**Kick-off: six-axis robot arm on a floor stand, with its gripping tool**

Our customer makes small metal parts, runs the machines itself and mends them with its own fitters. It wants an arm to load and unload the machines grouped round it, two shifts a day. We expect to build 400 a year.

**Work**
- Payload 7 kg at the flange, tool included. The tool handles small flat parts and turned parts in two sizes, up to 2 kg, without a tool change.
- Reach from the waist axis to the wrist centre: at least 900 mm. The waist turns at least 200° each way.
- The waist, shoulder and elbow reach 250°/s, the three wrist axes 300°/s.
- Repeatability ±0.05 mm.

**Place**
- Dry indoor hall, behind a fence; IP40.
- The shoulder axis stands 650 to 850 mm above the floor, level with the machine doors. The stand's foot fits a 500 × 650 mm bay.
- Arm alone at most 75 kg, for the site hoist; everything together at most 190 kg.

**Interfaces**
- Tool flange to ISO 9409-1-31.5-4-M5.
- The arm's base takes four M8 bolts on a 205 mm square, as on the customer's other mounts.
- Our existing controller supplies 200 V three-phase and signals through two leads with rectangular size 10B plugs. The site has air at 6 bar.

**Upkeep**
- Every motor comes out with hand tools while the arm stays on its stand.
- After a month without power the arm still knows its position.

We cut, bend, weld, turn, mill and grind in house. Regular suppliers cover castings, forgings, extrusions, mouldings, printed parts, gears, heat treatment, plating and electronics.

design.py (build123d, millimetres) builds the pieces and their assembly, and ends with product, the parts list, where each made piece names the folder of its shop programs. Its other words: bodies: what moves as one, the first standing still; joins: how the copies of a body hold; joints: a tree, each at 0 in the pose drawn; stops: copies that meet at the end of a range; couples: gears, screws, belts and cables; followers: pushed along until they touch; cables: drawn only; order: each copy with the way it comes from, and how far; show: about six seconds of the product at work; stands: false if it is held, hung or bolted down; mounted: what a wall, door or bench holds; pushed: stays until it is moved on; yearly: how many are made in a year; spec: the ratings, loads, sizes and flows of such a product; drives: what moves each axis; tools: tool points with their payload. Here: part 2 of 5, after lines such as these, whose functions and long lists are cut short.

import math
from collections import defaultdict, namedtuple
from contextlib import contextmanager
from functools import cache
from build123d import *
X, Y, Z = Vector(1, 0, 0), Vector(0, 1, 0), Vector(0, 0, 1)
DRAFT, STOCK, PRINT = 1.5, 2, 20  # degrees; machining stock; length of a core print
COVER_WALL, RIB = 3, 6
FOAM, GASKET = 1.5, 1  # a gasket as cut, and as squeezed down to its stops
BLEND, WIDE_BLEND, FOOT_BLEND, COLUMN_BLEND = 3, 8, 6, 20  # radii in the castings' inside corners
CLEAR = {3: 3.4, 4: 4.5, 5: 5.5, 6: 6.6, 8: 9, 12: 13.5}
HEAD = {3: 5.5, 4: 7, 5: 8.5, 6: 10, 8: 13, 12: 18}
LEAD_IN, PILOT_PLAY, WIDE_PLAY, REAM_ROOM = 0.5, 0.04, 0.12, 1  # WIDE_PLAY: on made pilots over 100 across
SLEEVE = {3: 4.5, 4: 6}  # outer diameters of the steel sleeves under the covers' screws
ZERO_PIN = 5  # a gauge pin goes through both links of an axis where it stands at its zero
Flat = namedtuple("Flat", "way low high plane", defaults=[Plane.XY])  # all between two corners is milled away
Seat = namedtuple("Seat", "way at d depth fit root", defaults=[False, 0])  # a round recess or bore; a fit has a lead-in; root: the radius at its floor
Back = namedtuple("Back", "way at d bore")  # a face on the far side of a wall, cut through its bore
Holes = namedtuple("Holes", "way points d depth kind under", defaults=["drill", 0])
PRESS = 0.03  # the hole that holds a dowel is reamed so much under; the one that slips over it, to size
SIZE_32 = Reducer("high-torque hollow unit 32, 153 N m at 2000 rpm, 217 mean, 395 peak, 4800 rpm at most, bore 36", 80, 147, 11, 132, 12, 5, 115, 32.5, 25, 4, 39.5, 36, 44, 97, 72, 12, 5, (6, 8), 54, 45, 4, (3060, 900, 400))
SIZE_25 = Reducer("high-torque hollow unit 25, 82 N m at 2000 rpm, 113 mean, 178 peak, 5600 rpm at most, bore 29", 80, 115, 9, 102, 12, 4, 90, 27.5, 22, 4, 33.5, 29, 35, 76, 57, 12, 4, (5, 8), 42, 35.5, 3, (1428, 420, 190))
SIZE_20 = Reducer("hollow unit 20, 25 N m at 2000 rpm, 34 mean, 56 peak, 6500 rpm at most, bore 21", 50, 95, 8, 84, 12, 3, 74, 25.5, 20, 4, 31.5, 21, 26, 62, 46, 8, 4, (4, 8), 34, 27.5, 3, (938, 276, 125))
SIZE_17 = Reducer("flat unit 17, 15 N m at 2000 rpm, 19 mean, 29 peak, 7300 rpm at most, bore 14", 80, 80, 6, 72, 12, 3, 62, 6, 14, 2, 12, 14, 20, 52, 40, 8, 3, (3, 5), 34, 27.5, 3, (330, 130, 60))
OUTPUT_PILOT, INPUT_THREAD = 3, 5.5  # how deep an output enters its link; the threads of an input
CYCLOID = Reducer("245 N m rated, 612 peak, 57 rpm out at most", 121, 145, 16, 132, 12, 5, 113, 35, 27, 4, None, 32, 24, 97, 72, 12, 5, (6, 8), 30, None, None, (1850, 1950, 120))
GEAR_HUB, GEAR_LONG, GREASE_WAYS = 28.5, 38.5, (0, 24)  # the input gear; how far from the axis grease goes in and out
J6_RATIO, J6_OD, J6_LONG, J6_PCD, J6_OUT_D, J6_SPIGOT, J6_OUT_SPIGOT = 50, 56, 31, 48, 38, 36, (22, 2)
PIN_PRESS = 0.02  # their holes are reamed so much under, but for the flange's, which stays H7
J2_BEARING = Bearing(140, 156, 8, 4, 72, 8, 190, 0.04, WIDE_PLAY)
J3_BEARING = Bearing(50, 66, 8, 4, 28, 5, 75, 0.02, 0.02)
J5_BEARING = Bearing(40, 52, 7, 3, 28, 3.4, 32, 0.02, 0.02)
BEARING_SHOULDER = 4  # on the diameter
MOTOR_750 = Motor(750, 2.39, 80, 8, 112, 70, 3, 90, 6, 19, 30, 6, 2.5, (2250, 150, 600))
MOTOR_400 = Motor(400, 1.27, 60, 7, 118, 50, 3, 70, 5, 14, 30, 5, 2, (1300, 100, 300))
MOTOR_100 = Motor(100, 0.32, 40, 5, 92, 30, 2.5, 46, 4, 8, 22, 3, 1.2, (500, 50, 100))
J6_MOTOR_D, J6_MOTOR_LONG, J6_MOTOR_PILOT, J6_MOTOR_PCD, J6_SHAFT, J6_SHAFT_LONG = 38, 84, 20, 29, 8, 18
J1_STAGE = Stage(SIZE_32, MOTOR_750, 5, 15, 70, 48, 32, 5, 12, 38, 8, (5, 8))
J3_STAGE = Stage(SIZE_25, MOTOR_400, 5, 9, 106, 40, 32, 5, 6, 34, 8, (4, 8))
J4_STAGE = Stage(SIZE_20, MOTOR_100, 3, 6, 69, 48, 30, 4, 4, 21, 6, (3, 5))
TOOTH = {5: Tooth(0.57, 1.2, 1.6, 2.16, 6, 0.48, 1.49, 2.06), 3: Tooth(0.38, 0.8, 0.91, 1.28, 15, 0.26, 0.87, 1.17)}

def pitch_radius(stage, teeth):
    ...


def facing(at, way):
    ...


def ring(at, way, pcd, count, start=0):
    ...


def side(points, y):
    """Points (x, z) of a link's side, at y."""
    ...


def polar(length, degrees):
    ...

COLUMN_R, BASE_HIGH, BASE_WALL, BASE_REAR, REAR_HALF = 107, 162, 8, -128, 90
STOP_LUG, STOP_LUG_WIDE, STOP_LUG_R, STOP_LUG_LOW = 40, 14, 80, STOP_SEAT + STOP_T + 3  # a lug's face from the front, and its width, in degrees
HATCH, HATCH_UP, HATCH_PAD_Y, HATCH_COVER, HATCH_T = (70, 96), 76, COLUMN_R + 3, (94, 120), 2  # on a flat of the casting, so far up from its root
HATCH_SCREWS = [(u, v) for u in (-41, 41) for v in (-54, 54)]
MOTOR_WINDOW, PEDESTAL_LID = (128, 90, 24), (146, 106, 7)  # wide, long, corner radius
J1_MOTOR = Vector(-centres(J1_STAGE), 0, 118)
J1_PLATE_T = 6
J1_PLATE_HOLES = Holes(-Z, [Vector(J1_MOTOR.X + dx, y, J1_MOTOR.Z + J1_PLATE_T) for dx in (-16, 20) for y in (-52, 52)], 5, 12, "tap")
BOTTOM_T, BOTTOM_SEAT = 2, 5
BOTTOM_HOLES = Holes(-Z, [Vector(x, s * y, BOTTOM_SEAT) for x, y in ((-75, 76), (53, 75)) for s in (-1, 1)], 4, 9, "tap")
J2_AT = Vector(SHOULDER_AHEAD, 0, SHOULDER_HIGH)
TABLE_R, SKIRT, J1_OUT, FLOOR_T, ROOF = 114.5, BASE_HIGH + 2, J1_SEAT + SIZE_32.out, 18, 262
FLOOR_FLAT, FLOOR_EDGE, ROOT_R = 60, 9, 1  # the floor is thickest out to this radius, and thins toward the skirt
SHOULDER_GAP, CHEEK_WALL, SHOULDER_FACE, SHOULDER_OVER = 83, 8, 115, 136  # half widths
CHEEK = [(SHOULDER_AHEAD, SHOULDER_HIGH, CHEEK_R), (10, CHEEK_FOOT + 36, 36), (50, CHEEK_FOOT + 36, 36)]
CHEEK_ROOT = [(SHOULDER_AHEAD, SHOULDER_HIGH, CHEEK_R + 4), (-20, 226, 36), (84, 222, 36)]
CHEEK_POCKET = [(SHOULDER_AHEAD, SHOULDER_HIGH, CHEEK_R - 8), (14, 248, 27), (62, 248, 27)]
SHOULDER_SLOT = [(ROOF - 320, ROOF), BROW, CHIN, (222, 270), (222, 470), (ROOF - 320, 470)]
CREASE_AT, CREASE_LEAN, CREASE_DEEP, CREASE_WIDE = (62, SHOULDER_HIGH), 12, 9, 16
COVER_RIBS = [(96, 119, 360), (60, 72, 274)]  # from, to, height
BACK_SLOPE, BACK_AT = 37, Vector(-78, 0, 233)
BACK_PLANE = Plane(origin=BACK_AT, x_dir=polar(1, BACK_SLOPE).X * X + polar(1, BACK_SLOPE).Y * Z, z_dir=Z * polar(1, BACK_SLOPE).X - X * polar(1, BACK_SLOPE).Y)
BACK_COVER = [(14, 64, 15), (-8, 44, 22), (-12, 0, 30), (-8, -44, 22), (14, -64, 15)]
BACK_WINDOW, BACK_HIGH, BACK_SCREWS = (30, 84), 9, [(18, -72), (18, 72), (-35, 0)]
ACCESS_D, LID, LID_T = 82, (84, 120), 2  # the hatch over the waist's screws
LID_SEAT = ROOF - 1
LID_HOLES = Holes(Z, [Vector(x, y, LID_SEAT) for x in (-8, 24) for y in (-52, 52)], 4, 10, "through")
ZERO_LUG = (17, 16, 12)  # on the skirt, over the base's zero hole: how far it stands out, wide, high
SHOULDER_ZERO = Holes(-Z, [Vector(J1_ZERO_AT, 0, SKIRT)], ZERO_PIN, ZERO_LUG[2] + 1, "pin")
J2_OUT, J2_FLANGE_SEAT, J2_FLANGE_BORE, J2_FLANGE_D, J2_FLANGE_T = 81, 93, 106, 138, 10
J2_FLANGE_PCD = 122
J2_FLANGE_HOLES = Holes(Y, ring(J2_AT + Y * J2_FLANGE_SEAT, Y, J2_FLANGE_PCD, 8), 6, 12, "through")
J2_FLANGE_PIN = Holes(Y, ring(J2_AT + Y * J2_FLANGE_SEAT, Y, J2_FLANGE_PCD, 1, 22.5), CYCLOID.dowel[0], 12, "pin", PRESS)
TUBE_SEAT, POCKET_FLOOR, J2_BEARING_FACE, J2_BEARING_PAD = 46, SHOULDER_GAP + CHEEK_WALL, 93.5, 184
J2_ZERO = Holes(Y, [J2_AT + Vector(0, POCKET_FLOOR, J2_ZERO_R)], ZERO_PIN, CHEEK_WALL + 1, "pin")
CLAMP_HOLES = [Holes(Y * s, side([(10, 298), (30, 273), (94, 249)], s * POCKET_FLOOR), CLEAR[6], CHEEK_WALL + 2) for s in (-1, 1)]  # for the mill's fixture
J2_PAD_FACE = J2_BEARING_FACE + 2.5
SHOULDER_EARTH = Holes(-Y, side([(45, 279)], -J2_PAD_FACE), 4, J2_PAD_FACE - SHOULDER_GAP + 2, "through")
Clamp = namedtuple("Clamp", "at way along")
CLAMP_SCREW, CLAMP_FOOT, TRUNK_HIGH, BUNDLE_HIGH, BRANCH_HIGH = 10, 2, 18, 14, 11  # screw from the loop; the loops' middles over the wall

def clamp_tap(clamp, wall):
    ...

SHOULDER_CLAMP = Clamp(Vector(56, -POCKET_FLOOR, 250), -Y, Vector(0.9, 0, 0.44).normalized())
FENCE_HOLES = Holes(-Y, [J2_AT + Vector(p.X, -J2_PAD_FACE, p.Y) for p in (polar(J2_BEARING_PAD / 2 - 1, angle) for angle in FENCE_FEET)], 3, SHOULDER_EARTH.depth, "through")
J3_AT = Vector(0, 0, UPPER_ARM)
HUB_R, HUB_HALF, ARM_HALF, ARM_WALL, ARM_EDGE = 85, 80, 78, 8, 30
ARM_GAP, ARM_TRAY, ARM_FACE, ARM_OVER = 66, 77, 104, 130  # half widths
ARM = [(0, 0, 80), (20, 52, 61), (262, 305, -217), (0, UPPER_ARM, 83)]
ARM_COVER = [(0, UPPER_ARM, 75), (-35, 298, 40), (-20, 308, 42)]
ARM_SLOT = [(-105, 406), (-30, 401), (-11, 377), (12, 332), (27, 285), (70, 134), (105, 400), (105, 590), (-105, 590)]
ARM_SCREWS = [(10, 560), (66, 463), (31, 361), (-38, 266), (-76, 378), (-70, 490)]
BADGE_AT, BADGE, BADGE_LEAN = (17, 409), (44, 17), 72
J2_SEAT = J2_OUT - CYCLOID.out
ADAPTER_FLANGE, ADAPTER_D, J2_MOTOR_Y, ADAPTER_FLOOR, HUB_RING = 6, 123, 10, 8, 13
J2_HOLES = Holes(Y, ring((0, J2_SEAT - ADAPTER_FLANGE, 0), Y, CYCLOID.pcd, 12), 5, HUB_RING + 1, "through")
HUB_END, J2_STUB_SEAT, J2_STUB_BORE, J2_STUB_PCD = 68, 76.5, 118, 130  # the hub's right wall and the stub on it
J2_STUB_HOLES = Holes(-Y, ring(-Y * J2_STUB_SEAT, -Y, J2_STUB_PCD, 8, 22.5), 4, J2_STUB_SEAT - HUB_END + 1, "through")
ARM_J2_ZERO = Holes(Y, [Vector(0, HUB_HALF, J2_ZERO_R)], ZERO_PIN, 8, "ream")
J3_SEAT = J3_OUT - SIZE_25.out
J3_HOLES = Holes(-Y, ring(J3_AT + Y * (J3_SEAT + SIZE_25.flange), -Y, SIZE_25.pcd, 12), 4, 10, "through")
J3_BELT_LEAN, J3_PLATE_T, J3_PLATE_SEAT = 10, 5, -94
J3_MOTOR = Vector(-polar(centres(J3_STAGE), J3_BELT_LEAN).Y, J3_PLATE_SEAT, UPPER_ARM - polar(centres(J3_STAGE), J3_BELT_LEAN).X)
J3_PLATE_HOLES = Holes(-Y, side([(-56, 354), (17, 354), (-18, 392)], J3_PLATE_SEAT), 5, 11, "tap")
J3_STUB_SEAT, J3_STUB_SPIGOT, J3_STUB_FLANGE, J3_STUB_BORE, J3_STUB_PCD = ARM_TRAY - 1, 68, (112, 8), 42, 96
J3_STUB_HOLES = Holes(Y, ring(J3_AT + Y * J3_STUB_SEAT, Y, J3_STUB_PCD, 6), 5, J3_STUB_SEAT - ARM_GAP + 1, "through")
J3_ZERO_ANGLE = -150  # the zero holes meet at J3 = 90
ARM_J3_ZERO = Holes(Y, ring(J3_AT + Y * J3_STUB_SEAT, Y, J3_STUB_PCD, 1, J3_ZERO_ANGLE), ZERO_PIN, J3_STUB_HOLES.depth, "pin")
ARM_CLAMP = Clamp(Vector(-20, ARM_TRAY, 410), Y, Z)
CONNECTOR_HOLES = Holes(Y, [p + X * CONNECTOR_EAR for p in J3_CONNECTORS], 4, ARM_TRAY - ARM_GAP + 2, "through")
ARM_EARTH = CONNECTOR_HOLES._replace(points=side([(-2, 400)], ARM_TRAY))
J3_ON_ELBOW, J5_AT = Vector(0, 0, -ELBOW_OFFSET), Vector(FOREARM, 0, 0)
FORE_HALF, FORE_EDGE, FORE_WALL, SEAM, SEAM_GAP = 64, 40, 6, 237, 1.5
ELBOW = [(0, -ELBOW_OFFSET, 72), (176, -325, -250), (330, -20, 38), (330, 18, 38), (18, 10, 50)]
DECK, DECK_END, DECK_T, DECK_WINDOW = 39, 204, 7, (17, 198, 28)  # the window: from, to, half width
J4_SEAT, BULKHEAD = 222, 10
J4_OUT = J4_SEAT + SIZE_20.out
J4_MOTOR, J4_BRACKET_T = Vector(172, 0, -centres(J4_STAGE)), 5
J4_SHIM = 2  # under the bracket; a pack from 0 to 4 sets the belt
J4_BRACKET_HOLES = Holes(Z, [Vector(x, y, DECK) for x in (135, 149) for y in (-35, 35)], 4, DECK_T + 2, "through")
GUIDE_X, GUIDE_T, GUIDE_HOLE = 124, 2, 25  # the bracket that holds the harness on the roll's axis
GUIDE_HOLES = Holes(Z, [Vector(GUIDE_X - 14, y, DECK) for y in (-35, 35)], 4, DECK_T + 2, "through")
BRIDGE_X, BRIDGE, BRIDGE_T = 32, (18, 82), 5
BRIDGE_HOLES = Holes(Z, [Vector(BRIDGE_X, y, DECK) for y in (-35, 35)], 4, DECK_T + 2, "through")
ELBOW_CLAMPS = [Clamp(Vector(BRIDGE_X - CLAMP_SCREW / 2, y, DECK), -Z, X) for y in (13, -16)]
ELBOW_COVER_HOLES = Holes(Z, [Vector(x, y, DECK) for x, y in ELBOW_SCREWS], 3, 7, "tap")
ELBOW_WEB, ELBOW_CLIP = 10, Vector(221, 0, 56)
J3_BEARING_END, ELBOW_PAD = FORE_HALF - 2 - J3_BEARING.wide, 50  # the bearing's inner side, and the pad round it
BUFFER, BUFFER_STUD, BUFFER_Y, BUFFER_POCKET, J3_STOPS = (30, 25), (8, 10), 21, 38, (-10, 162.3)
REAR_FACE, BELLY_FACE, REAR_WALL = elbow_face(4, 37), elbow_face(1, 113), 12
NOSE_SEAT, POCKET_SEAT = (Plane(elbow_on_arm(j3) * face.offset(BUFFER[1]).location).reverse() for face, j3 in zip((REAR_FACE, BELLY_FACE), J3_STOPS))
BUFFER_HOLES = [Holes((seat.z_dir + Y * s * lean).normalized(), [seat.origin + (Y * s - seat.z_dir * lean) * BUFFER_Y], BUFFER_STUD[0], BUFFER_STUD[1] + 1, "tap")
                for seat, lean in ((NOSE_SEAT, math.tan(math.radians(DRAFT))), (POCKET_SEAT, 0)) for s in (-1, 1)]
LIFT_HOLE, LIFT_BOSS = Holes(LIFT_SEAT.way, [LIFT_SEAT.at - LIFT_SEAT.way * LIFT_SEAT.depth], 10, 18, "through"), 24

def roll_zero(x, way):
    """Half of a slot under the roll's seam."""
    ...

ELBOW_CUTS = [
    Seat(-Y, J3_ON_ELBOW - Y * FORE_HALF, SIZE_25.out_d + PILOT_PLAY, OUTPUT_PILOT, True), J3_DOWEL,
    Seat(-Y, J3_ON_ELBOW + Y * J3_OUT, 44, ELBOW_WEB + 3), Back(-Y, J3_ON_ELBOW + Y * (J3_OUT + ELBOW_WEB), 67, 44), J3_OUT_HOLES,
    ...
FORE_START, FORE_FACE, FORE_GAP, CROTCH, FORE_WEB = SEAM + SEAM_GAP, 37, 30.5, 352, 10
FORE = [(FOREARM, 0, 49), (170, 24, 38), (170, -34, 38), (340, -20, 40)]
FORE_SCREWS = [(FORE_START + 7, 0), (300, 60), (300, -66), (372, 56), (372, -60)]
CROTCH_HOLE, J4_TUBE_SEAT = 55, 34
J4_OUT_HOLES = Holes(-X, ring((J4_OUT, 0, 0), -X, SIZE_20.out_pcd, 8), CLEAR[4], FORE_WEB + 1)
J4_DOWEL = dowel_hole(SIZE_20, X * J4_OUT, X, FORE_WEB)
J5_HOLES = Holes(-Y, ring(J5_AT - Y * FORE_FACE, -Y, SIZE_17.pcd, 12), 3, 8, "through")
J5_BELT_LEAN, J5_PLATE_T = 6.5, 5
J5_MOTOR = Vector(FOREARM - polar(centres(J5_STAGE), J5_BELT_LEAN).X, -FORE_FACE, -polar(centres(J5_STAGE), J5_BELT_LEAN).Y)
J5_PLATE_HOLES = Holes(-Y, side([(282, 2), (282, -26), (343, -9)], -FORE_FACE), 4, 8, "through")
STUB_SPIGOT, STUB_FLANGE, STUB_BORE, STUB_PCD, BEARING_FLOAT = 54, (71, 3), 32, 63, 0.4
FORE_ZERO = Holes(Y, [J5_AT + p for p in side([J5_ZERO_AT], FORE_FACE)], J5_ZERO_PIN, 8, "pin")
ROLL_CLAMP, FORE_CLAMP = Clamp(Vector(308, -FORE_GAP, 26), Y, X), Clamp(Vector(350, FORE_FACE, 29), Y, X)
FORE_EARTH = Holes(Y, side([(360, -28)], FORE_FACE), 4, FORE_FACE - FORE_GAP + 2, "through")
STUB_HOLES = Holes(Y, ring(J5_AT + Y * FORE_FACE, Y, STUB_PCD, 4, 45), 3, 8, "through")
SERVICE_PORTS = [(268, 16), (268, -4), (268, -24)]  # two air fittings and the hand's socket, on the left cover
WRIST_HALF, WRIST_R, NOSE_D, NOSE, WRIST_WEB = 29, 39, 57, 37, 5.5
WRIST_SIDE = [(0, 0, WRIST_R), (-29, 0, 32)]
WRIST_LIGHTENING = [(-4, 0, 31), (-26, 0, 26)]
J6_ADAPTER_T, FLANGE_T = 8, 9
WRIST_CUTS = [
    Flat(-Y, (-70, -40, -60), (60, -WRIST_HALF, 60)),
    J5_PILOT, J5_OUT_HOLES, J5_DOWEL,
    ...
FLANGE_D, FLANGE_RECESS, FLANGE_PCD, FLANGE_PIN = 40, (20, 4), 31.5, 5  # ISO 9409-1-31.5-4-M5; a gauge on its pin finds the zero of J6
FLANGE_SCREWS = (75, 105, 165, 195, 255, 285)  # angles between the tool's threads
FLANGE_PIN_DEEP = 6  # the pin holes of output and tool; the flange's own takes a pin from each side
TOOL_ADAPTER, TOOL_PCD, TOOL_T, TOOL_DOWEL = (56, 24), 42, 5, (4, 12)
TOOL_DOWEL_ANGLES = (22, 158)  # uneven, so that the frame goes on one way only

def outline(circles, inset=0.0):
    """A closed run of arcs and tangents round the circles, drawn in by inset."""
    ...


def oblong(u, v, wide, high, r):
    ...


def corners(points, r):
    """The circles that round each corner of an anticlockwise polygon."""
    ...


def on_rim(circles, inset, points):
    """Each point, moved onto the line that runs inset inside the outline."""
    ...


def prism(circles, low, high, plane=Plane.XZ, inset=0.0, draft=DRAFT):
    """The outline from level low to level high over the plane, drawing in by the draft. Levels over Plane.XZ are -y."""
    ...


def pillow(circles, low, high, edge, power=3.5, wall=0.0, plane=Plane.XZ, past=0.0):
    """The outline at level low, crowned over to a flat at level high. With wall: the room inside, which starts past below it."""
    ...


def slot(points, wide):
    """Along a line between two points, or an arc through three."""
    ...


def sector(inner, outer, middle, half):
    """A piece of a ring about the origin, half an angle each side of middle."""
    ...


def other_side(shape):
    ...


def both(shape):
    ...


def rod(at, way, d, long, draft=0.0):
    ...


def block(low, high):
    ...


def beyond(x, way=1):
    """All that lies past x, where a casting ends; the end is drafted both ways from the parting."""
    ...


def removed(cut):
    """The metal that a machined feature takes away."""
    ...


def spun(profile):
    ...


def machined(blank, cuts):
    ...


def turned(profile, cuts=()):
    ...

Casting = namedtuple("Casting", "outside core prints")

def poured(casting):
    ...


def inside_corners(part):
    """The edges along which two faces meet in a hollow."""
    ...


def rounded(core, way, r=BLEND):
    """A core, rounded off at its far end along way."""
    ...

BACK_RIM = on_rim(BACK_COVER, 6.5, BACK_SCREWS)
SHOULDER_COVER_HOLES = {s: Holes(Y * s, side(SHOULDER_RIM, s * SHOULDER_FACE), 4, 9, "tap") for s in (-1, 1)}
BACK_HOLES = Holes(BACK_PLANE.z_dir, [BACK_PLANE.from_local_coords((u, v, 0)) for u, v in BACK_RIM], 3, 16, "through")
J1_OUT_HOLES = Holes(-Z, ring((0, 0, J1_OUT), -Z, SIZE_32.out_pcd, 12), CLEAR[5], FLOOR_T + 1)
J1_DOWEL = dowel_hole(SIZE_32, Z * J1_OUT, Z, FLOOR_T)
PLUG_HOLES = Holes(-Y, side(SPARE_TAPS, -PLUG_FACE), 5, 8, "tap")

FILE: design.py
SHOULDER_CUTS = [
    Flat(-Z, (-140, -140, SKIRT - 10), (140, 140, SKIRT)), SHOULDER_ZERO, J1_DOWEL,
    Seat(-Z, (0, 0, J1_OUT - OUTPUT_PILOT - 3), 122, 3, root=ROOT_R), Seat(-Z, (0, 0, J1_OUT - OUTPUT_PILOT), SIZE_32.out_d + PILOT_PLAY, OUTPUT_PILOT, True, ROOT_R),
    Seat(-Z, (0, 0, J1_OUT), TUBE_SEAT, FLOOR_T + 3, True), Back(-Z, (0, 0, J1_OUT + FLOOR_T), 81, TUBE_SEAT), J1_OUT_HOLES,
    Flat(-Y, (-90, -130, SKIRT), (230, -SHOULDER_FACE, 480)), SHOULDER_COVER_HOLES[-1],
    *[Seat(-Y, p - Y * 8, 13, 8) for p in PLUG_HOLES.points], PLUG_HOLES, SHOULDER_EARTH, FENCE_HOLES, clamp_tap(SHOULDER_CLAMP, CHEEK_WALL),
    Seat(-Y, J2_AT - Y * (J2_BEARING_FACE + 3), J2_BEARING.outer + 8, 3), Seat(-Y, J2_AT - Y * J2_BEARING_FACE, J2_BEARING.outer + J2_BEARING.play, 12, True),
    Flat(Y, (-90, SHOULDER_FACE, SKIRT), (230, 130, 480)), SHOULDER_COVER_HOLES[1],
    Seat(Y, J2_AT + Y * (J2_FLANGE_SEAT + 4), J2_FLANGE_D + 4, 4), Seat(Y, J2_AT + Y * J2_FLANGE_SEAT, J2_FLANGE_BORE, 12, True), J2_FLANGE_HOLES, J2_FLANGE_PIN, J2_ZERO,
    Flat(BACK_PLANE.z_dir, (-80, -130, 0), (31, 130, 8), BACK_PLANE), BACK_HOLES,
    Flat(Z, (-70, -LID[1] / 2 - 4, LID_SEAT), (70, LID[1] / 2 + 4, ROOF + 6)), LID_HOLES,
]


def under_slope(lower):
    """The side view of the turntable: the back slopes, a little crowned."""
    rise = math.tan(math.radians(BACK_SLOPE))
    z = lambda x: BACK_AT.Z + 4.5 - lower + (x - BACK_AT.X) * rise
    return both(prism(corners([(-150, 120), (150, 120), (150, z(10)), (10, z(10)), (-150, z(-150))], 8), 0, 130))


@cache
def shoulder_casting():
    cast_face, floor = SHOULDER_FACE + STOCK, J1_OUT - OUTPUT_PILOT - STOCK
    fork, (reach, wide, high) = corners(SHOULDER_SLOT, 16), ZERO_LUG
    gap = both(prism(fork, 0, SHOULDER_GAP))
    with BuildPart() as outside:
        add(spun([(0, SKIRT - 5), (TABLE_R - 2, SKIRT - STOCK), (TABLE_R - 2, SKIRT + 12), (TABLE_R, SKIRT + 14), (TABLE_R, 330), (0, 330)]))
        add(under_slope(0), mode=Mode.INTERSECT)
        between = [tuple((2 * p + q) / 3 for p, q in zip(a, b)) for a, b in zip(CHEEK_ROOT, CHEEK)]
        add(both(Solid.make_loft([Plane.XZ.offset(y) * outline(c, -0.5) for y, c in ((0, CHEEK_ROOT), (cast_face * 0.55, between), (cast_face, CHEEK))])))
        fillet(inside_corners(outside.part), BLEND)
        add(both(prism(oblong(4.5 - TABLE_R, SKIRT + (high - STOCK) / 2, 2 * reach, high + STOCK, 3), 0, wide / 2)) - rod((0, 0, SKIRT - 10), Z, 2 * TABLE_R - 10, 40))
    pocket = rounded(prism(CHEEK_POCKET, POCKET_FLOOR, cast_face + PRINT), Y)
    pockets = [pocket, other_side(pocket)]
    under = spun([(0, SKIRT - PRINT - 6), (98, SKIRT - PRINT), (105, SKIRT - 8), (105, floor - 7), (101, floor), (0, floor)])
    hatch = prism(oblong(0, 0, *BACK_WINDOW, 12), -10, 1.5 + PRINT, BACK_PLANE, inset=1, draft=8)
    with BuildPart() as core:
        add([under, spun([(0, J1_OUT + FLOOR_T - 1), (FLOOR_FLAT, J1_OUT + FLOOR_T - 1), (102, J1_OUT + FLOOR_EDGE), (102, 300), (0, 300)])])
        add(under_slope(CHEEK_WALL + 5), mode=Mode.INTERSECT)
        add(both(prism(fork, 0, SHOULDER_GAP + CHEEK_WALL + 1, inset=-CHEEK_WALL)), mode=Mode.SUBTRACT)
        add([block((41, s * 103 - 20, J1_OUT + 5), (120, s * 103 + 20, 320)) for s in (-1, 1)], mode=Mode.SUBTRACT)
        lugs = [Plane.XY.offset(STOP_LUG_LOW) * sector(STOP_LUG_R, 106, s * (STOP_LUG - STOP_LUG_WIDE / 2), STOP_LUG_WIDE / 2) for s in (-1, 1)]
        add([Solid.extrude(lug, Z * (floor + 1 - STOP_LUG_LOW)) for lug in lugs], mode=Mode.SUBTRACT)  # the lugs of the waist's stop
        add([gap, *pockets, hatch])
        add(rod((0, 0, J1_OUT - 4), Z, 80, FLOOR_T + 4 + STOCK), mode=Mode.SUBTRACT)  # pad under the screws and round the pin of the waist
        add([rod((0, 0, floor - 1), Z, TUBE_SEAT - 2 * STOCK, FLOOR_T + 15), rod((0, 0, ROOF - 15), Z, ACCESS_D, 25)])
        add(rod(J2_AT + Y * SHOULDER_GAP, Y, J2_FLANGE_D, J2_FLANGE_SEAT + STOCK - SHOULDER_GAP), mode=Mode.SUBTRACT)
        add(rod(J2_AT - Y * (POCKET_FLOOR - 1), -Y, J2_BEARING_PAD, J2_PAD_FACE + 1 - POCKET_FLOOR), mode=Mode.SUBTRACT)
        add([rod(p, Y, 12, J2_PAD_FACE + 1 - POCKET_FLOOR) for p in FENCE_HOLES.points], mode=Mode.SUBTRACT)
        add([rod(J2_AT + Y * 80, Y, J2_FLANGE_BORE - 2 * STOCK, 20), rod(J2_AT - Y * 80, -Y, J2_BEARING.outer - 2 * STOCK, 20)])
        add([rod(p, Y, 12, PLUG_HOLES.depth + 7) for p in PLUG_HOLES.points], mode=Mode.SUBTRACT)
        add([rod(p + h.way * STOCK, -h.way, 13, cast_face - SHOULDER_GAP - 4) for h in SHOULDER_COVER_HOLES.values() for p in h.points], mode=Mode.SUBTRACT)
    return Casting(outside.part, core.part, [gap, *pockets, under.split(Plane.XY.offset(SKIRT + 4), Keep.BOTTOM), hatch])


def make_shoulder():
    return machined(poured(shoulder_casting()), CLAMP_HOLES + SHOULDER_CUTS)


ARM_RIM = on_rim(ARM_COVER, 8, ARM_SCREWS)
ARM_COVER_HOLES = {s: Holes(Y * s, side(ARM_RIM, s * ARM_FACE), 4, 9, "tap") for s in (-1, 1)}
ARM_CUTS = [
    Flat(Y, (-110, ARM_FACE, 230), (110, ARM_FACE + 10, 590)), ARM_COVER_HOLES[1], clamp_tap(ARM_CLAMP, ARM_TRAY - ARM_GAP), CONNECTOR_HOLES, ARM_EARTH,
    Seat(Y, (0, HUB_HALF + 1, 0), CYCLOID.od + 3, HUB_HALF + 1 - J2_SEAT + ADAPTER_FLANGE),
    Seat(Y, (0, J2_SEAT - ADAPTER_FLANGE, 0), ADAPTER_D, HUB_RING + 1, True), J2_HOLES, ARM_J2_ZERO,
    Seat(Y, J3_AT + Y * (ARM_TRAY + 1), J3_STUB_FLANGE[0] + 4, ARM_TRAY + 1 - J3_STUB_SEAT), Seat(Y, J3_AT + Y * J3_STUB_SEAT, J3_STUB_SPIGOT, J3_STUB_HOLES.depth, True),
    J3_STUB_HOLES, ARM_J3_ZERO, *BUFFER_HOLES,
    Seat(-Y, -Y * HUB_HALF, J2_BEARING.bore + BEARING_SHOULDER, HUB_HALF - J2_STUB_SEAT, True), J2_STUB_HOLES,
    Flat(-Y, (-110, -ARM_FACE - 10, 230), (110, -ARM_FACE, 590)), ARM_COVER_HOLES[-1],
    Seat(-Y, J3_AT + Y * (J3_SEAT + 2), SIZE_25.od + 3, SIZE_25.flange - 2),
    Seat(-Y, J3_AT + Y * (J3_SEAT + SIZE_25.flange), SIZE_25.body, 10, True), J3_HOLES,
    *[Seat(-Y, p - Y * 4, 17, 4) for p in J3_PLATE_HOLES.points], J3_PLATE_HOLES,
]


@cache
def arm_casting():
    cast_face, ring_face = ARM_FACE + STOCK, J2_SEAT - ADAPTER_FLANGE
    fork = corners(ARM_SLOT, 20)
    gap = both(prism(fork, 0, ARM_GAP))
    front, rear = sorted((NOSE_SEAT.from_local_coords((s * (BUFFER[0] / 2 + 3), 0, 0)) for s in (-1, 1)), key=lambda p: -p.X)
    nose = both(prism(corners([(front.X, front.Z), (rear.X, rear.Z), (rear.X, rear.Z - 28), (rear.X + 15, rear.Z - 60), (front.X, front.Z - 20)], 3), 0, BUFFER_Y + BUFFER[0] / 2 + 4))
    pocket = [(0, s * BUFFER_Y, BUFFER_POCKET / 2) for s in (-1, 1)]
    with BuildPart() as outside:
        add(pillow(ARM, 0, ARM_HALF, ARM_EDGE, 4))
        add(prism(ARM_COVER, 45, cast_face, inset=-1.6))
        fillet(inside_corners(outside.part), WIDE_BLEND)
        add(spun([(0, 0), (HUB_R + 1, 0), (HUB_R - 1, HUB_HALF, 2), (0, HUB_HALF)]).moved(Plane.XZ.location))
        mirror(about=Plane.XZ)
        add(nose)
    tray = prism(ARM_COVER, ARM_TRAY, cast_face + PRINT, inset=7.5)
    prints = [gap, tray, other_side(tray), rod((0, 50, 0), Y, CYCLOID.od, 30 + PRINT, DRAFT), rod((0, -60, 0), -Y, J2_STUB_BORE + 1, 20 + PRINT, DRAFT)]
    with BuildPart() as core:
        add(both(pillow(ARM, 0, ARM_HALF, ARM_EDGE, 4, ARM_WALL)))
        add(rod((0, ARM_WALL - HUB_HALF, 0), Y, 2 * (HUB_R - ARM_WALL), 2 * (HUB_HALF - ARM_WALL)))
        ribs = block((-120, -RIB / 2, HUB_R + 10), (120, RIB / 2, 310)).cut(prism(ARM, -RIB, RIB, inset=ARM_WALL + 14, draft=0))
        add([ribs, both(prism(fork, 0, ARM_TRAY, inset=-ARM_WALL))], mode=Mode.SUBTRACT)
        add([rod(-Y * HUB_END, -Y, 2 * HUB_R - 4, HUB_HALF - HUB_END), rod(ARM_J2_ZERO.points[0], -Y, 14, 15)], mode=Mode.SUBTRACT)
        add([prism(pocket, -10, 14, POCKET_SEAT, inset=-7, draft=0), *[rod(h.points[0], -h.way, 18, 21) for h in BUFFER_HOLES[2:]]], mode=Mode.SUBTRACT)
        add([*prints, rounded(prism(pocket, 0, BUFFER[1], POCKET_SEAT, draft=-3), -POCKET_SEAT.z_dir)])
        add(nose, mode=Mode.SUBTRACT)
        add(rod((0, ring_face - HUB_RING, 0), Y, 2 * HUB_R - 4, HUB_RING + STOCK), mode=Mode.SUBTRACT)  # the ring that carries the reducer
        add(rod(J3_AT + Y * (ARM_TRAY - 1), Y, J3_STUB_FLANGE[0] + 8, J3_STUB_SEAT + STOCK - ARM_TRAY + 1), mode=Mode.SUBTRACT)  # the stub's pad
        add(rod((0, 30, 0), Y, ADAPTER_D - 2 * STOCK, 25))
        add(prism(oblong(J3_MOTOR.X, J3_MOTOR.Z, MOTOR_400.frame + 6, MOTOR_400.frame + 6, 8), -ARM_TRAY - 2, ARM_TRAY + 2, draft=0))
        add([rod(J3_AT - Y * 60, -Y, SIZE_25.body - 2 * STOCK, 20), rod(J3_AT + Y * 60, Y, J3_STUB_SPIGOT - 2 * STOCK, 20)])
        add([rod(p + h.way * STOCK, -h.way, 13, cast_face - ARM_TRAY + 2) for h in ARM_COVER_HOLES.values() for p in h.points], mode=Mode.SUBTRACT)
        add([rod(p - Y * STOCK, Y, 14, 22) for p in J3_PLATE_HOLES.points], mode=Mode.SUBTRACT)
    return Casting(outside.part, core.part, prints)


def make_upper_arm():
    return machined(poured(arm_casting()), ARM_CUTS)


@cache
def elbow_skin(wall=0.0):
    return both(pillow(ELBOW, 0, FORE_HALF, FORE_EDGE, wall=wall))


def over_deck(inset):
    """What the elbow's cover takes up, with the casting's stock left under it."""
    return both(prism(corners([(-120, DECK + 3), (DECK_END - 3, DECK + 3), (DECK_END - 3, 120), (-120, 120)], 4), 0, 80, inset=inset, draft=-DRAFT))


@cache
def elbow_casting():
    start, end, half = DECK_WINDOW
    outside = elbow_skin().cut(beyond(SEAM + STOCK), over_deck(0))
    hatch = both(prism(oblong((start + end) / 2, DECK + 5, end - start, 50, 6), 0, half, draft=4))
    front = spun([(0, 0), (SIZE_20.od / 2 - 1, 0), (SIZE_20.od / 2 - 3, 18 + PRINT), (0, 22 + PRINT)]).moved(facing((J4_SEAT + STOCK, 0, 0), X).location)
    prints = [hatch, front, rod(J3_ON_ELBOW + Y * 45, Y, J3_BEARING.outer - 2 * STOCK, 19 + PRINT, DRAFT), rod(J3_ON_ELBOW - Y * 45, -Y, 40, 19 + PRINT, DRAFT)]
    with BuildPart() as core:
        add(elbow_skin(FORE_WALL))
        add([block((J4_SEAT - BULKHEAD, -90, -90), (400, 90, 90)), block((-90, -90, DECK - DECK_T), (DECK_END + 5, 90, 90))], mode=Mode.SUBTRACT)
        add(rod(J3_ON_ELBOW - Y * (FORE_HALF - FORE_WALL + 1), Y, 136, ELBOW_WEB, 63), mode=Mode.SUBTRACT)  # the reducer's pad runs out into the wall
        add(rod(J3_ON_ELBOW + Y * ELBOW_PAD, Y, J3_STUB_PCD + 28, FORE_HALF - ELBOW_PAD), mode=Mode.SUBTRACT)  # and the bearing's lies under the zero hole
        add([prism(oblong(-3, 0, 50, 90, 8), -REAR_WALL, 0, REAR_FACE, draft=0), rod(LIFT_HOLE.points[0], -LIFT_HOLE.way, LIFT_BOSS, LIFT_HOLE.depth - 1)], mode=Mode.SUBTRACT)
        add([rod(p, -Z, 11, 15) for p in ELBOW_COVER_HOLES.points], mode=Mode.SUBTRACT)
        add([*prints, rod((J4_SEAT - BULKHEAD - 2, 0, 0), X, SIZE_20.body - 2 * STOCK, 20)])
    return Casting(outside, core.part, prints)


def make_elbow():
    return machined(poured(elbow_casting()), ELBOW_CUTS)


FORE_RIM = [FORE_SCREWS[0], *on_rim(FORE, 9.5, FORE_SCREWS[1:])]
FORE_COVER_HOLES = {s: Holes(Y * s, side(FORE_RIM, s * FORE_FACE), 3, 7, "tap") for s in (-1, 1)}
STUB_SEAT = Seat(Y, J5_AT + Y * FORE_FACE, STUB_SPIGOT, 8, True)

FORE_CUTS = [
    Flat(-Y, (220, -50, -90), (490, -FORE_FACE, 90)), Seat(-Y, J5_AT - Y * FORE_FACE, SIZE_17.body, 8, True), J5_HOLES, J5_PLATE_HOLES,
    clamp_tap(Clamp(ROLL_CLAMP.at - Y * (FORE_FACE - FORE_GAP), -Y, X), FORE_FACE - FORE_GAP),  # tapped from outside
    Flat(Y, (220, FORE_FACE, -90), (490, 50, 90)), STUB_SEAT, STUB_HOLES, FORE_ZERO, FORE_EARTH, clamp_tap(FORE_CLAMP, FORE_FACE - FORE_GAP),
    *[part for h in FORE_COVER_HOLES.values() for part in (h._replace(points=h.points[:3]), h._replace(points=h.points[3:], depth=8, kind="through"))],
    Flat(-X, (FORE_START - 10, -60, -90), (FORE_START, 60, 90)), Seat(-X, (FORE_START, 0, 0), SIZE_20.out_d + PILOT_PLAY, J4_OUT - FORE_START, True),
    Seat(-X, (J4_OUT, 0, 0), J4_TUBE_SEAT, FORE_WEB + 3, True), Back(-X, (J4_OUT + FORE_WEB, 0, 0), 55, J4_TUBE_SEAT), J4_OUT_HOLES,
    J4_DOWEL, roll_zero(FORE_START, -X),
]


@cache
def fore_skin(wall=0.0):
    return pillow(FORE, 0, FORE_HALF, FORE_EDGE, wall=wall)


@cache
def forearm_casting():
    cast_face = FORE_FACE + STOCK
    outside = both(fore_skin().split(Plane.XZ.offset(cast_face), Keep.BOTTOM)).cut(beyond(FORE_START - STOCK, -1))
    gap = both(prism(oblong(CROTCH + 68, 0, 136, 150, 6), 0, FORE_GAP))
    rear = spun([(0, 0), (J4_TUBE_SEAT / 2 - STOCK, 0), (J4_TUBE_SEAT / 2 - STOCK - 1, 16 + PRINT), (0, 18 + PRINT)]).moved(facing((FORE_START + 16, 0, 0), -X).location)
    prints = [gap, rear, prism(oblong(J5_MOTOR.X, J5_MOTOR.Z, 47, 45, 4), 25, cast_face + PRINT), other_side(prism(oblong(298, -3, 84, 72, 10), 25, cast_face + PRINT)),
              rod(J5_AT - Y * 25, -Y, SIZE_17.body - 2 * STOCK, 14 + PRINT, DRAFT), rod(J5_AT + Y * 25, Y, STUB_SPIGOT - 2 * STOCK, 14 + PRINT, DRAFT)]
    with BuildPart() as core:
        add(both(fore_skin(FORE_WALL)))
        add(block((J4_OUT + FORE_WEB - 1, -FORE_GAP, -90), (CROTCH - FORE_WALL, FORE_GAP, 90)), mode=Mode.INTERSECT)
        add(rod((J4_OUT, 0, 0), X, 54, FORE_WEB + STOCK), mode=Mode.SUBTRACT)  # pad under the screws of the roll
        add([rod(p, -h.way, 11, 12) for h in FORE_COVER_HOLES.values() for p in h.points[1:3]], mode=Mode.SUBTRACT)
        add([*prints, rod((CROTCH - 10, 0, 0), X, CROTCH_HOLE, 15)])
    return Casting(outside, core.part, prints)


def make_forearm():
    return machined(poured(forearm_casting()), FORE_CUTS)


@cache
def wrist_casting():
    nose = spun([(0, 0), (NOSE_D / 2, 0), (NOSE_D / 2, NOSE + 1.5), (0, NOSE + 3)]).moved(facing((0, 0, 0), X).location)
    outside = both(pillow(WRIST_SIDE, 0, WRIST_HALF + 1.5, 11, 3)).fuse(nose)
    front = spun([(0, 0), (17.5, 0), (17, 20 + PRINT), (0, 22 + PRINT)]).moved(facing((NOSE - 20, 0, 0), X).location)
    prints = [front, rod((0, 10, 0), Y, 45, 20 + PRINT, DRAFT)]
    room = spun([(0, -49), (21, -49, 2), (21, NOSE - 16, 2), (0, NOSE - 16)]).moved(facing((0, 0, 0), X).location)
    return Casting(outside, room.fuse(rod((0, -21.5, 0), Y, 44, 40), both(pillow(WRIST_LIGHTENING, 0, 19, 6, 2.5)), *prints), prints)


def make_wrist_body():
    return machined(poured(wrist_casting()), WRIST_CUTS)


# ================================================================ moulded covers
# Each is an outside with its screw wells, less a room with their bosses. plane: the rim, facing out.
# Under each screw a steel sleeve stands through floor and gasket, and bears on the casting.
Cover = namedtuple("Cover", "outside room plane")
WELL_FLOOR = 3


def with_wells(outside, room, plane, points, m, through=()):
    wells, bosses = [], []
    for p in points:
        at = facing(p - plane.z_dir * plane.to_local_coords(p).Z, plane.z_dir)
        r = HEAD[m] / 2 + 0.5
        wells.append(spun([(0, -2), (SLEEVE[m] / 2, -2), (SLEEVE[m] / 2, WELL_FLOOR), (r, WELL_FLOOR), (r + 0.6, 45), (0, 45)]).moved(at.location))
        bosses.append(rod(at.origin - plane.z_dir * 2, plane.z_dir, 2 * r + 4.4, 47, -1))
    return Cover(outside.cut(*wells, *through), room.cut(*bosses), plane)


def moulded(cover):
    with BuildPart() as piece:
        add(cover.outside)
        add(cover.room, mode=Mode.SUBTRACT)
    return piece.part


def mirrored(cover):
    return Cover(other_side(cover.outside), other_side(cover.room), Plane(origin=-cover.plane.origin, x_dir=X, z_dir=Y))


def scoop(lower):
    """The rear third of a shoulder cover lies lower than the bulge in which the harness loops."""
    across = Plane(origin=(CREASE_AT[0], 0, CREASE_AT[1]), x_dir=(polar(1, CREASE_LEAN).X, 0, -polar(1, CREASE_LEAN).Y), z_dir=(polar(1, CREASE_LEAN).Y, 0, polar(1, CREASE_LEAN).X))
    low = CREASE_DEEP - SHOULDER_OVER
    section = corners([(-150, -170), (2.5 * CREASE_WIDE, -170), (-CREASE_WIDE, low), (-150, low)], 12)
    return prism(section, -200, 200, across, inset=-lower, draft=0)


@cache
def shoulder_cover():
    rim = SHOULDER_FACE + GASKET
    ribs = [prism([(start, z, 2), (end, z, 2)], SHOULDER_OVER - 1, SHOULDER_OVER + 1, draft=15) for start, end, z in COVER_RIBS]
    outside = pillow(CHEEK, rim, SHOULDER_OVER, 36, 2.8).cut(scoop(0)).fuse(*ribs)
    room = pillow(CHEEK, rim, SHOULDER_OVER, 36, 2.8, COVER_WALL, past=0.5).cut(scoop(COVER_WALL))
    return with_wells(outside, room, Plane.XZ.offset(rim), SHOULDER_COVER_HOLES[-1].points, 4)


@cache
def arm_cover():
    rim = ARM_FACE + GASKET
    ends = [Vector(BADGE_AT) + polar(s * (BADGE[0] - BADGE[1]) / 2, BADGE_LEAN) for s in (1, -1)]
    badge = prism([(p.X, p.Y, BADGE[1] / 2) for p in ends], ARM_OVER - 2.5, ARM_OVER + 1, draft=20)
    outside = pillow(ARM_COVER, rim, ARM_OVER, 22, 3.2).fuse(badge)
    return with_wells(outside, pillow(ARM_COVER, rim, ARM_OVER, 22, 3.2, COVER_WALL, past=0.5), Plane.XZ.offset(rim), ARM_COVER_HOLES[-1].points, 4)


@cache
def back_cover():
    shapes = [pillow(BACK_COVER, GASKET, BACK_HIGH, 10, 2.6, wall, Plane.XY, wall / 5) for wall in (0, 2.5)]
    return with_wells(*shapes, Plane.XY.offset(GASKET), [Vector(p) for p in BACK_RIM], 3)


def zone(plane, end, way, wall):
    """All over the plane up to an end wall at x = end, which leans in by the draft."""
    low = -0.5 * bool(wall)
    wall_plane = Plane(origin=plane.from_local_coords((end - way * wall, 0, 0)), z_dir=X * way + plane.z_dir * math.tan(math.radians(DRAFT)))
    return Solid.make_box(900, 400, 100, Plane(plane.from_local_coords((-200, -200, low)), plane.x_dir, plane.z_dir)).split(wall_plane, Keep.BOTTOM)


@cache
def elbow_cover():
    rim = Plane.XY.offset(DECK + GASKET)
    shapes = [elbow_skin(wall) & zone(rim, DECK_END - 0.5, 1, wall) for wall in (0, 2.5)]
    return with_wells(*(s.solid() for s in shapes), rim, ELBOW_COVER_HOLES.points, 3)


@cache
def forearm_cover(ports=False):
    rim = Plane.XZ.offset(FORE_FACE + GASKET)
    shapes = [fore_skin(wall) & zone(rim, FORE_START, -1, wall) for wall in (0, 2.5)]
    holes = [rod(p, -Y, 8.2, 6, -1) for p in side(SERVICE_PORTS, 4 - FORE_HALF)] if ports else []
    return with_wells(*(s.solid() for s in shapes), rim, FORE_COVER_HOLES[-1].points, 3, holes)


COVERS = {
    "Right shoulder cover": shoulder_cover, "Left shoulder cover": lambda: mirrored(shoulder_cover()), "Shoulder back cover": back_cover,
    "Right arm cover": arm_cover, "Left arm cover": lambda: mirrored(arm_cover()), "Elbow cover": elbow_cover,
    "Right forearm cover": forearm_cover, "Left forearm cover": lambda: mirrored(forearm_cover(True)),
}


def make_right_shoulder_cover():
    return moulded(shoulder_cover())


def make_left_shoulder_cover():
    return moulded(mirrored(shoulder_cover()))


def make_shoulder_back_cover():
    return moulded(back_cover())


def make_right_arm_cover():
    return moulded(arm_cover())


def make_left_arm_cover():
    return moulded(mirrored(arm_cover()))


def make_elbow_cover():
    return moulded(elbow_cover())


def make_right_forearm_cover():
    return moulded(forearm_cover())


def make_left_forearm_cover():
    return moulded(mirrored(forearm_cover(True)))


# ================================================================ turned pieces: a half section (r, z, chamfer) and its holes
Turned = namedtuple("Turned", "profile cuts")
C, SLIP = LEAD_IN, PILOT_PLAY / 2
ORIGIN = Vector(0, 0, 0)


def bolt_circle(z, way, pcd, count, d, depth, kind="drill", start=0):
    return Holes(way, ring((0, 0, z), way, pcd, count, start), d, depth, kind)


def output_pin(unit, z, way, depth, kind):
    return bolt_circle(z, way, unit.out_pcd, 1, unit.dowel[0], depth, kind, 180 / unit.out_n)


def j2_flange():
    """z = 0 lies on the reducer's output. It closes the unit's grease room, and has the plugs for filling and draining it."""
    seat, web, spigot, pilot = J2_FLANGE_SEAT - J2_OUT, 10, (J2_FLANGE_BORE - WIDE_PLAY) / 2, CYCLOID.out_d / 2 + SLIP
    top = seat + J2_FLANGE_T
    return Turned([(0, 0), (pilot, 0), (pilot, -OUTPUT_PILOT, C), (spigot, -OUTPUT_PILOT, C), (spigot, seat), (J2_FLANGE_D / 2, seat, C), (J2_FLANGE_D / 2, top, C), (43, top, C), (43, web), (0, web)],
                  [bolt_circle(top, Z, J2_FLANGE_PCD, 8, CLEAR[6], J2_FLANGE_T), bolt_circle(web, Z, CYCLOID.out_pcd, 12, CLEAR[5], web), Holes(Z, [Vector(r, 0, web) for r in GREASE_WAYS], 6, web, "through"),
                   bolt_circle(top, Z, J2_FLANGE_PCD, 1, CYCLOID.dowel[0], J2_FLANGE_T, "pin", 22.5), output_pin(CYCLOID, web, Z, web, "pin")._replace(under=PIN_PRESS)])


def j2_adapter():
    """A cup round the reducer's body, which the motor closes; z = 0 is the reducer's seat."""
    bottom, bore, outer = J2_MOTOR_Y - J2_SEAT, CYCLOID.body / 2 + SLIP, (ADAPTER_D - WIDE_PLAY) / 2
    pilot, floor = MOTOR_750.pilot / 2 + SLIP, bottom + ADAPTER_FLOOR
    return Turned([(pilot, bottom, C), (outer, bottom, 1), (outer, -ADAPTER_FLANGE), (CYCLOID.od / 2, -ADAPTER_FLANGE, C), (CYCLOID.od / 2, 0, C), (bore, 0, C), (bore, floor), (pilot, floor, C)],
                  [bolt_circle(0, Z, CYCLOID.pcd, 12, CLEAR[5], ADAPTER_FLANGE), bolt_circle(bottom, -Z, MOTOR_750.pcd, 4, 6, ADAPTER_FLOOR, "through", 45)])


J2_STUB_LONG = J2_BEARING_FACE - 1 - J2_STUB_SEAT
GUIDE_TAPS = bolt_circle(J2_STUB_LONG, Z, J2_STUB_PCD, 4, 3, 8, "tap", 45)


def shoulder_stub():
    """A ring on the hub's right wall, which is z = 0; the J2 motor and the harness pass through it."""
    journal, pilot, shoulder = (J2_BEARING.bore + J2_BEARING.grip) / 2, (J2_BEARING.bore + BEARING_SHOULDER - WIDE_PLAY) / 2, J2_STUB_LONG - J2_BEARING.wide
    return Turned([(J2_STUB_BORE / 2, 0, C), (pilot, 0, C), (pilot, shoulder), (journal, shoulder), (journal, J2_STUB_LONG, C), (J2_STUB_BORE / 2, J2_STUB_LONG, 1)],
                  [bolt_circle(J2_STUB_LONG, Z, J2_STUB_PCD, 8, CLEAR[4], J2_STUB_LONG, start=22.5), GUIDE_TAPS])


def stub(bearing, end, shoulder_long, spigot, flange, bore, mouth):
    """The section of a flanged journal whose flange lies on z = 0, and whose bearing ends at z = end."""
    journal, collar, shoulder, r = (bearing.bore + bearing.grip) / 2, (bearing.bore + BEARING_SHOULDER) / 2, end + bearing.wide, spigot / 2 - SLIP
    return [(bore / 2, end, 1), (journal, end, C), (journal, shoulder), (collar, shoulder), (collar, shoulder + shoulder_long), (r, shoulder + shoulder_long, C), (r, 0), (flange[0] / 2, 0, 0.3), (flange[0] / 2, flange[1], C), (bore / 2, flange[1], mouth)]


def elbow_stub():
    """z = 0 lies on the upper arm's left cheek."""
    t = J3_STUB_FLANGE[1]
    return Turned(stub(J3_BEARING, J3_BEARING_END - J3_STUB_SEAT, 4, J3_STUB_SPIGOT, J3_STUB_FLANGE, J3_STUB_BORE, 3),
                  [bolt_circle(t, Z, J3_STUB_PCD, 6, CLEAR[5], t), bolt_circle(t, Z, J3_STUB_PCD, 1, CLEAR[ZERO_PIN], t, start=J3_ZERO_ANGLE)])


def tip_radius(stage, teeth):
    return pitch_radius(stage, teeth) - TOOTH[stage.pitch].land


def wheel(stage):
    """The blank of a reducer's toothed wheel; z = 0 lies on the reducer's input end."""
    unit, tip = stage.reducer, tip_radius(stage, stage.wheel_teeth) + 0.2  # the rim is finished with the teeth
    bore, pilot = max(unit.bore, SIZE_20.bore) / 2, unit.in_d / 2 + SLIP
    return Turned([(bore, -stage.web, 0.3), (tip, -stage.web), (tip, stage.recess), (pilot, stage.recess, 0.3), (pilot, 0), (bore, 0, 0.3)],
                  [bolt_circle(-stage.web, -Z, unit.in_pcd, 6, CLEAR[unit.in_m], stage.web)])


def cable_tube(outer, inner, seat, head, long):
    """Lines a spinning bore. Its head is set in with retaining compound, down to the collar at z = 0."""
    r = seat / 2 - SLIP
    return Turned([(inner / 2, -long, 0.5), (outer / 2, -long, 0.2), (outer / 2, -head), (r, -head, C), (r, 0), (r + 2, 0), (r + 2, 2, C), (inner / 2, 2, 3)], [])


J1_TUBE, J4_TUBE = cable_tube(34, 29, TUBE_SEAT, FLOOR_T - 2, FLOOR_T + 88), cable_tube(20, 18, J4_TUBE_SEAT, FORE_WEB - 2, 71)


def wrist_stub():
    """z = 0 lies on the left cheek."""
    return Turned(stub(J5_BEARING, WRIST_HALF - J5_BEARING.wide - FORE_FACE, 1.5, STUB_SPIGOT, STUB_FLANGE, STUB_BORE, 2),
                  [bolt_circle(STUB_FLANGE[1], Z, STUB_PCD, 4, CLEAR[3], STUB_FLANGE[1], start=45)])


J6_MOTOR_GRIP, FLANGE_GRIP, TOOL_GRIP = 3.5, 5.5, 10


def j6_adapter():
    """z = 0 lies on the wrist's nose and on the motor's face."""
    pilot, recess, floor = J6_MOTOR_PILOT / 2 + SLIP, J6_SPIGOT / 2 + SLIP, J6_ADAPTER_T - 1.5
    return Turned([(pilot, 0, 0.3), (NOSE_D / 2, 0, C), (NOSE_D / 2, J6_ADAPTER_T, C), (recess, J6_ADAPTER_T, 0.3), (recess, floor), (pilot, floor, 0.3)],
                  [bolt_circle(J6_ADAPTER_T, Z, J6_PCD, 8, CLEAR[3], J6_ADAPTER_T, start=22.5), bolt_circle(floor, Z, J6_MOTOR_PCD, 4, 6, floor - J6_MOTOR_GRIP, "counterbore"), bolt_circle(J6_MOTOR_GRIP, Z, J6_MOTOR_PCD, 4, CLEAR[3], J6_MOTOR_GRIP)])


def at_angles(z, way, pcd, angles, d, depth, kind="drill", under=0):
    return Holes(way, [polar(pcd / 2, angle) + Z * z for angle in angles], d, depth, kind, under)


def tool_flange():
    """ISO 9409-1-31.5-4-M5, with its face at z = 0."""
    r, pilot, floor, (recess, deep) = FLANGE_D / 2 - 0.01, J6_OUT_SPIGOT[0] / 2 + SLIP, J6_OUT_SPIGOT[1] + 0.5 - FLANGE_T, FLANGE_RECESS
    return Turned([(0, floor), (pilot, floor), (pilot, -FLANGE_T, 0.3), (r, -FLANGE_T, C), (r, 0, C), (recess / 2, 0, C), (recess / 2, -deep), (0, -deep)],
                  [bolt_circle(0, Z, FLANGE_PCD, 4, 5, FLANGE_T, "through", 45), bolt_circle(0, Z, FLANGE_PCD, 1, FLANGE_PIN, FLANGE_T, "pin"),
                   at_angles(0, Z, FLANGE_PCD, FLANGE_SCREWS, 6, FLANGE_T - FLANGE_GRIP, "counterbore"), at_angles(FLANGE_GRIP - FLANGE_T, Z, FLANGE_PCD, FLANGE_SCREWS, CLEAR[3], FLANGE_GRIP)])


def tool_adapter():
    """Fits over the 40 h8 spigot of ISO 9409-1; z = 0 lies on the flange."""
    r, high, pilot = TOOL_ADAPTER[0] / 2, TOOL_ADAPTER[1], FLANGE_D / 2 + SLIP
    return Turned([(8, 0, C), (pilot, 0), (pilot, -5, C), (r, -5, C), (r, high, C), (8, high, C)],
                  [bolt_circle(high, Z, FLANGE_PCD, 4, 9.5, high - TOOL_GRIP, "counterbore", 45), bolt_circle(TOOL_GRIP, Z, FLANGE_PCD, 4, CLEAR[5], TOOL_GRIP, start=45),
                   bolt_circle(high, Z, TOOL_PCD, 4, 5, 10, "tap"), at_angles(0, -Z, FLANGE_PCD, [0], FLANGE_PIN, FLANGE_PIN_DEEP, "ream", PIN_PRESS),
                   at_angles(high, Z, TOOL_PCD + 2, TOOL_DOWEL_ANGLES, TOOL_DOWEL[0], TOOL_DOWEL[1] / 2, "ream", PRESS)])


def tooth_circles(stage, teeth):
    """The circles that round one groove, on the x axis: a tip, the bottom, the next tip."""
    tooth, tip = TOOTH[stage.pitch], tip_radius(stage, teeth)
    bottom, along = Vector(tip - tooth.deep + tooth.groove, 0), polar(1, tooth.flank)
    start = bottom + polar(tooth.groove + tooth.tip, tooth.flank + 90)
    corner = start + along * (math.sqrt(start.dot(along) ** 2 - start.length**2 + (tip - tooth.tip) ** 2) - start.dot(along))
    return [(Vector(corner.X, -corner.Y), tooth.tip), (bottom, -tooth.groove), (corner, tooth.tip)]


def toothed(stage, teeth):
    turns = [(centre.rotate(Axis.Z, 360 * k / teeth), r) for k in range(teeth) for centre, r in tooth_circles(stage, teeth)]
    return Face(outline([(centre.X, centre.Y, r) for centre, r in turns]))


def toothed_wheel(stage):
    with BuildPart() as piece:
        add(turned(*wheel(stage)))
        extrude(toothed(stage, stage.wheel_teeth), 30, both=True, mode=Mode.INTERSECT)
    return piece.part


def make_j1_wheel():
    return toothed_wheel(J1_STAGE)


def make_j3_wheel():
    return toothed_wheel(J3_STAGE)


def make_wrist_wheel():
    return toothed_wheel(J4_STAGE)


def make_j2_flange():
    return turned(*j2_flange())


def make_j2_adapter():
    return turned(*j2_adapter())


def make_shoulder_stub():
    return turned(*shoulder_stub())


def make_elbow_stub():
    return turned(*elbow_stub())


def make_j1_cable_tube():
    return turned(*J1_TUBE)


def make_j4_cable_tube():
    return turned(*J4_TUBE)


def make_wrist_stub():
    return turned(*wrist_stub())


def make_j6_adapter():
    return turned(*j6_adapter())


def make_tool_flange():
    return turned(*tool_flange())


def make_tool_adapter():
    return turned(*tool_adapter())


# ================================================================ plates: a cut outline, z from 0 to t, with holes made afterwards
Plate = namedtuple("Plate", "face t cuts tabs", defaults=[(), ()])
Tab = namedtuple("Tab", "at angle outer wide long holes wing", defaults=[0])  # middle of its root, the way it leaves the plate, its bend's outer radius, its holes (across, out, d)


def pierced(circles, holes=(), slots=(), lean=0):
    """An outline with round holes (u, v, d) and slots (u, v, d) that give 2 mm each way."""
    with BuildSketch(mode=Mode.PRIVATE) as sketch:
        add(Face(outline(circles)) if len(circles[0]) == 3 else Face(Wire.make_polygon(circles)))
        for u, v, d in holes:
            with Locations((u, v)):
                Circle(d / 2, mode=Mode.SUBTRACT)
        for u, v, d in slots:
            with Locations((u, v)):
                SlotCenterToCenter(4, d, rotation=lean, mode=Mode.SUBTRACT)
    return sketch.face()


def tab_frame(tab):
    """On the outer face of a tab that is bent up: x along the bend, y up, z outward."""
    out = polar(1, tab.angle)
    return Plane(origin=Vector(tab.at) + out * tab.outer, x_dir=polar(1, tab.angle + 90), z_dir=out)


def tab_face(tab):
    """A tab's straight part in its own frame."""
    with BuildSketch(mode=Mode.PRIVATE) as sketch:
        half = tab.wide / 2
        edge = [(half, tab.outer), *([(half, 2 * tab.outer), (half + tab.wing, 2 * tab.outer)] if tab.wing else []), (half + tab.wing, tab.long)]
        Polygon(*edge, *[(-u, v) for u, v in edge[::-1]], align=None)
        fillet(sketch.vertices().group_by(Axis.Y)[-1], 4)
        for u, v, d in tab.holes:
            with Locations((u, v)):
                Circle(d / 2, mode=Mode.SUBTRACT)
    return sketch.face()


def root(tab):
    ends = [Vector(tab.at) + polar(s * tab.wide / 2, tab.angle + 90) for s in (-1, 1)]
    return [(p.X, p.Y) for p in ends]


def plate(sheet):
    t = sheet.t
    with BuildPart() as piece:
        extrude(sheet.face, t, dir=Z)
        for tab in sheet.tabs:
            a, b = (Vector(p) for p in root(tab))
            revolve(Face(Wire.make_polygon([a, b, b + Z * t, a + Z * t])), Axis(a + Z * tab.outer, a - b), 90)
            extrude(tab_frame(tab) * tab_face(tab), t, dir=-polar(1, tab.angle))
        for cut in sheet.cuts:
            add(removed(cut), mode=Mode.SUBTRACT)
    return piece.part


def motor_taps(motor, t, u=0, v=0):
    return Holes(Z, ring((u, v, t), Z, motor.pcd, 4, 45), motor.m, t, "through")


def motor_plate(motor, t, circles, slots, m, lean=0):
    return Plate(pierced(circles, [(0, 0, motor.pilot + 0.3)], [(u, v, CLEAR[m]) for u, v in slots], lean), t, [motor_taps(motor, t)])


def j1_plate():
    slots = [(p.X - J1_MOTOR.X, p.Y) for p in J1_PLATE_HOLES.points]
    return motor_plate(MOTOR_750, J1_PLATE_T, [(34, 34, 8), (20, 53, 9), (-20, 53, 9), (-34, 34, 8), (-34, -34, 8), (-20, -53, 9), (20, -53, 9), (34, -34, 8)], slots, 5)


def j3_plate():
    slots = [(p.X - J3_MOTOR.X, p.Z - J3_MOTOR.Z) for p in J3_PLATE_HOLES.points]
    return motor_plate(MOTOR_400, J3_PLATE_T, [(24, -24, 8), (*slots[1], 8.5), (*slots[2], 11), (*slots[0], 8.5), (-24, -24, 8)], slots, 5, 90 - J3_BELT_LEAN)


def j5_plate():
    slots = [(p.X - J5_MOTOR.X, p.Z - J5_MOTOR.Z) for p in J5_PLATE_HOLES.points]
    return motor_plate(MOTOR_100, J5_PLATE_T, [(*slots[2], 8), (16, 16, 6), (*slots[0], 8), (*slots[1], 8), (16, -16, 6)], slots, 4, J5_BELT_LEAN)


def j4_bracket():
    """Its underside carries the pulley's side; x is the elbow's y, y the elbow's -z, and the tab lies on the shims.

    The harness slips out of the open notch, so that bracket and motor lift out together.
    """
    t = J4_BRACKET_T
    tab = Tab((0, t - DECK - J4_SHIM), -90, 2 * t, 50, 48, [(p.Y, J4_MOTOR.X + t - p.X, CLEAR[4]) for p in J4_BRACKET_HOLES.points], 17)
    bottom = 20.5 - J4_MOTOR.Z
    points = [*root(tab), (25, bottom - 3), (22, bottom), (-22, bottom), (-25, bottom - 3)]
    face = pierced(points, [(0, -J4_MOTOR.Z, MOTOR_100.pilot + 0.3)]) - slot([ORIGIN, X * 30], 22)
    return Plate(face.face(), t, [motor_taps(MOTOR_100, t, 0, -J4_MOTOR.Z)], [tab])


def harness_guide():
    """Hangs from the deck in the same way, with a grommet's hole on the roll's axis."""
    tab = Tab((0, GUIDE_T - DECK), -90, 2 * GUIDE_T, 36, 22, [(p.Y, GUIDE_X - p.X, CLEAR[4]) for p in GUIDE_HOLES.points], 24)
    return Plate(pierced([*root(tab), (18, 8), (8, 18), (-8, 18), (-18, 8)], [(0, 0, GUIDE_HOLE)]), GUIDE_T, (), [tab])


def harness_bridge():
    taps = Holes(Z, [clamp.at + clamp.along * CLAMP_SCREW - Vector(BRIDGE_X, 0, DECK - BRIDGE_T) for clamp in ELBOW_CLAMPS], 4, BRIDGE_T, "through")
    return Plate(pierced(oblong(0, 0, *BRIDGE, 4), [(0, p.Y, CLEAR[5]) for p in BRIDGE_HOLES.points]), BRIDGE_T, [taps])


TONGUE, TONGUE_T, TONGUE_TIE, FLAT_SCREWS = (9, 20), 1, 16, 11  # wide and high; the tie's height; the screws from the wrist's axis


def tie_tongue():
    """Stands on the J6 motor's flat, inside the wrist stub; the wrist's leads are tied to it, on the z axis."""
    tab = Tab((BRANCH_D / 2 + 2 * TONGUE_T, 0), 180, 2 * TONGUE_T, *TONGUE, [])
    end, half = FLAT_SCREWS + 4, TONGUE[0] / 2
    return Plate(pierced([*root(tab), (end - 2, -half), (end, 2 - half), (end, half - 2), (end - 2, half)], [(FLAT_SCREWS, 0, CLEAR[3])]), TONGUE_T, (), [tab])


def hatch_cover():
    return Plate(pierced(oblong(0, 0, *HATCH_COVER, 6), [(u, v, CLEAR[4]) for u, v in HATCH_SCREWS]), HATCH_T)


def bottom_plate():
    inner = COLUMN_R - BASE_WALL - 1
    rear, half = BASE_REAR + BASE_WALL + 10, REAR_HALF - BASE_WALL - 10
    notch = math.sqrt((inner + 6) ** 2 - (half + 14) ** 2)
    circles = [(0, 0, inner), (-notch - 1, half + 14, -6), (rear, half, 8), (rear, -half, 8), (-notch - 1, -half - 14, -6)]
    way_out = Face(outline(oblong(J1_MOTOR.X - 60, 0, MOTOR_WINDOW[1] + 120, MOTOR_WINDOW[0], 12)))  # for the waist's motor; open to the rear
    return Plate((pierced(circles, [(p.X, p.Y, CLEAR[4]) for p in BOTTOM_HOLES.points]) - way_out).face(), BOTTOM_T)
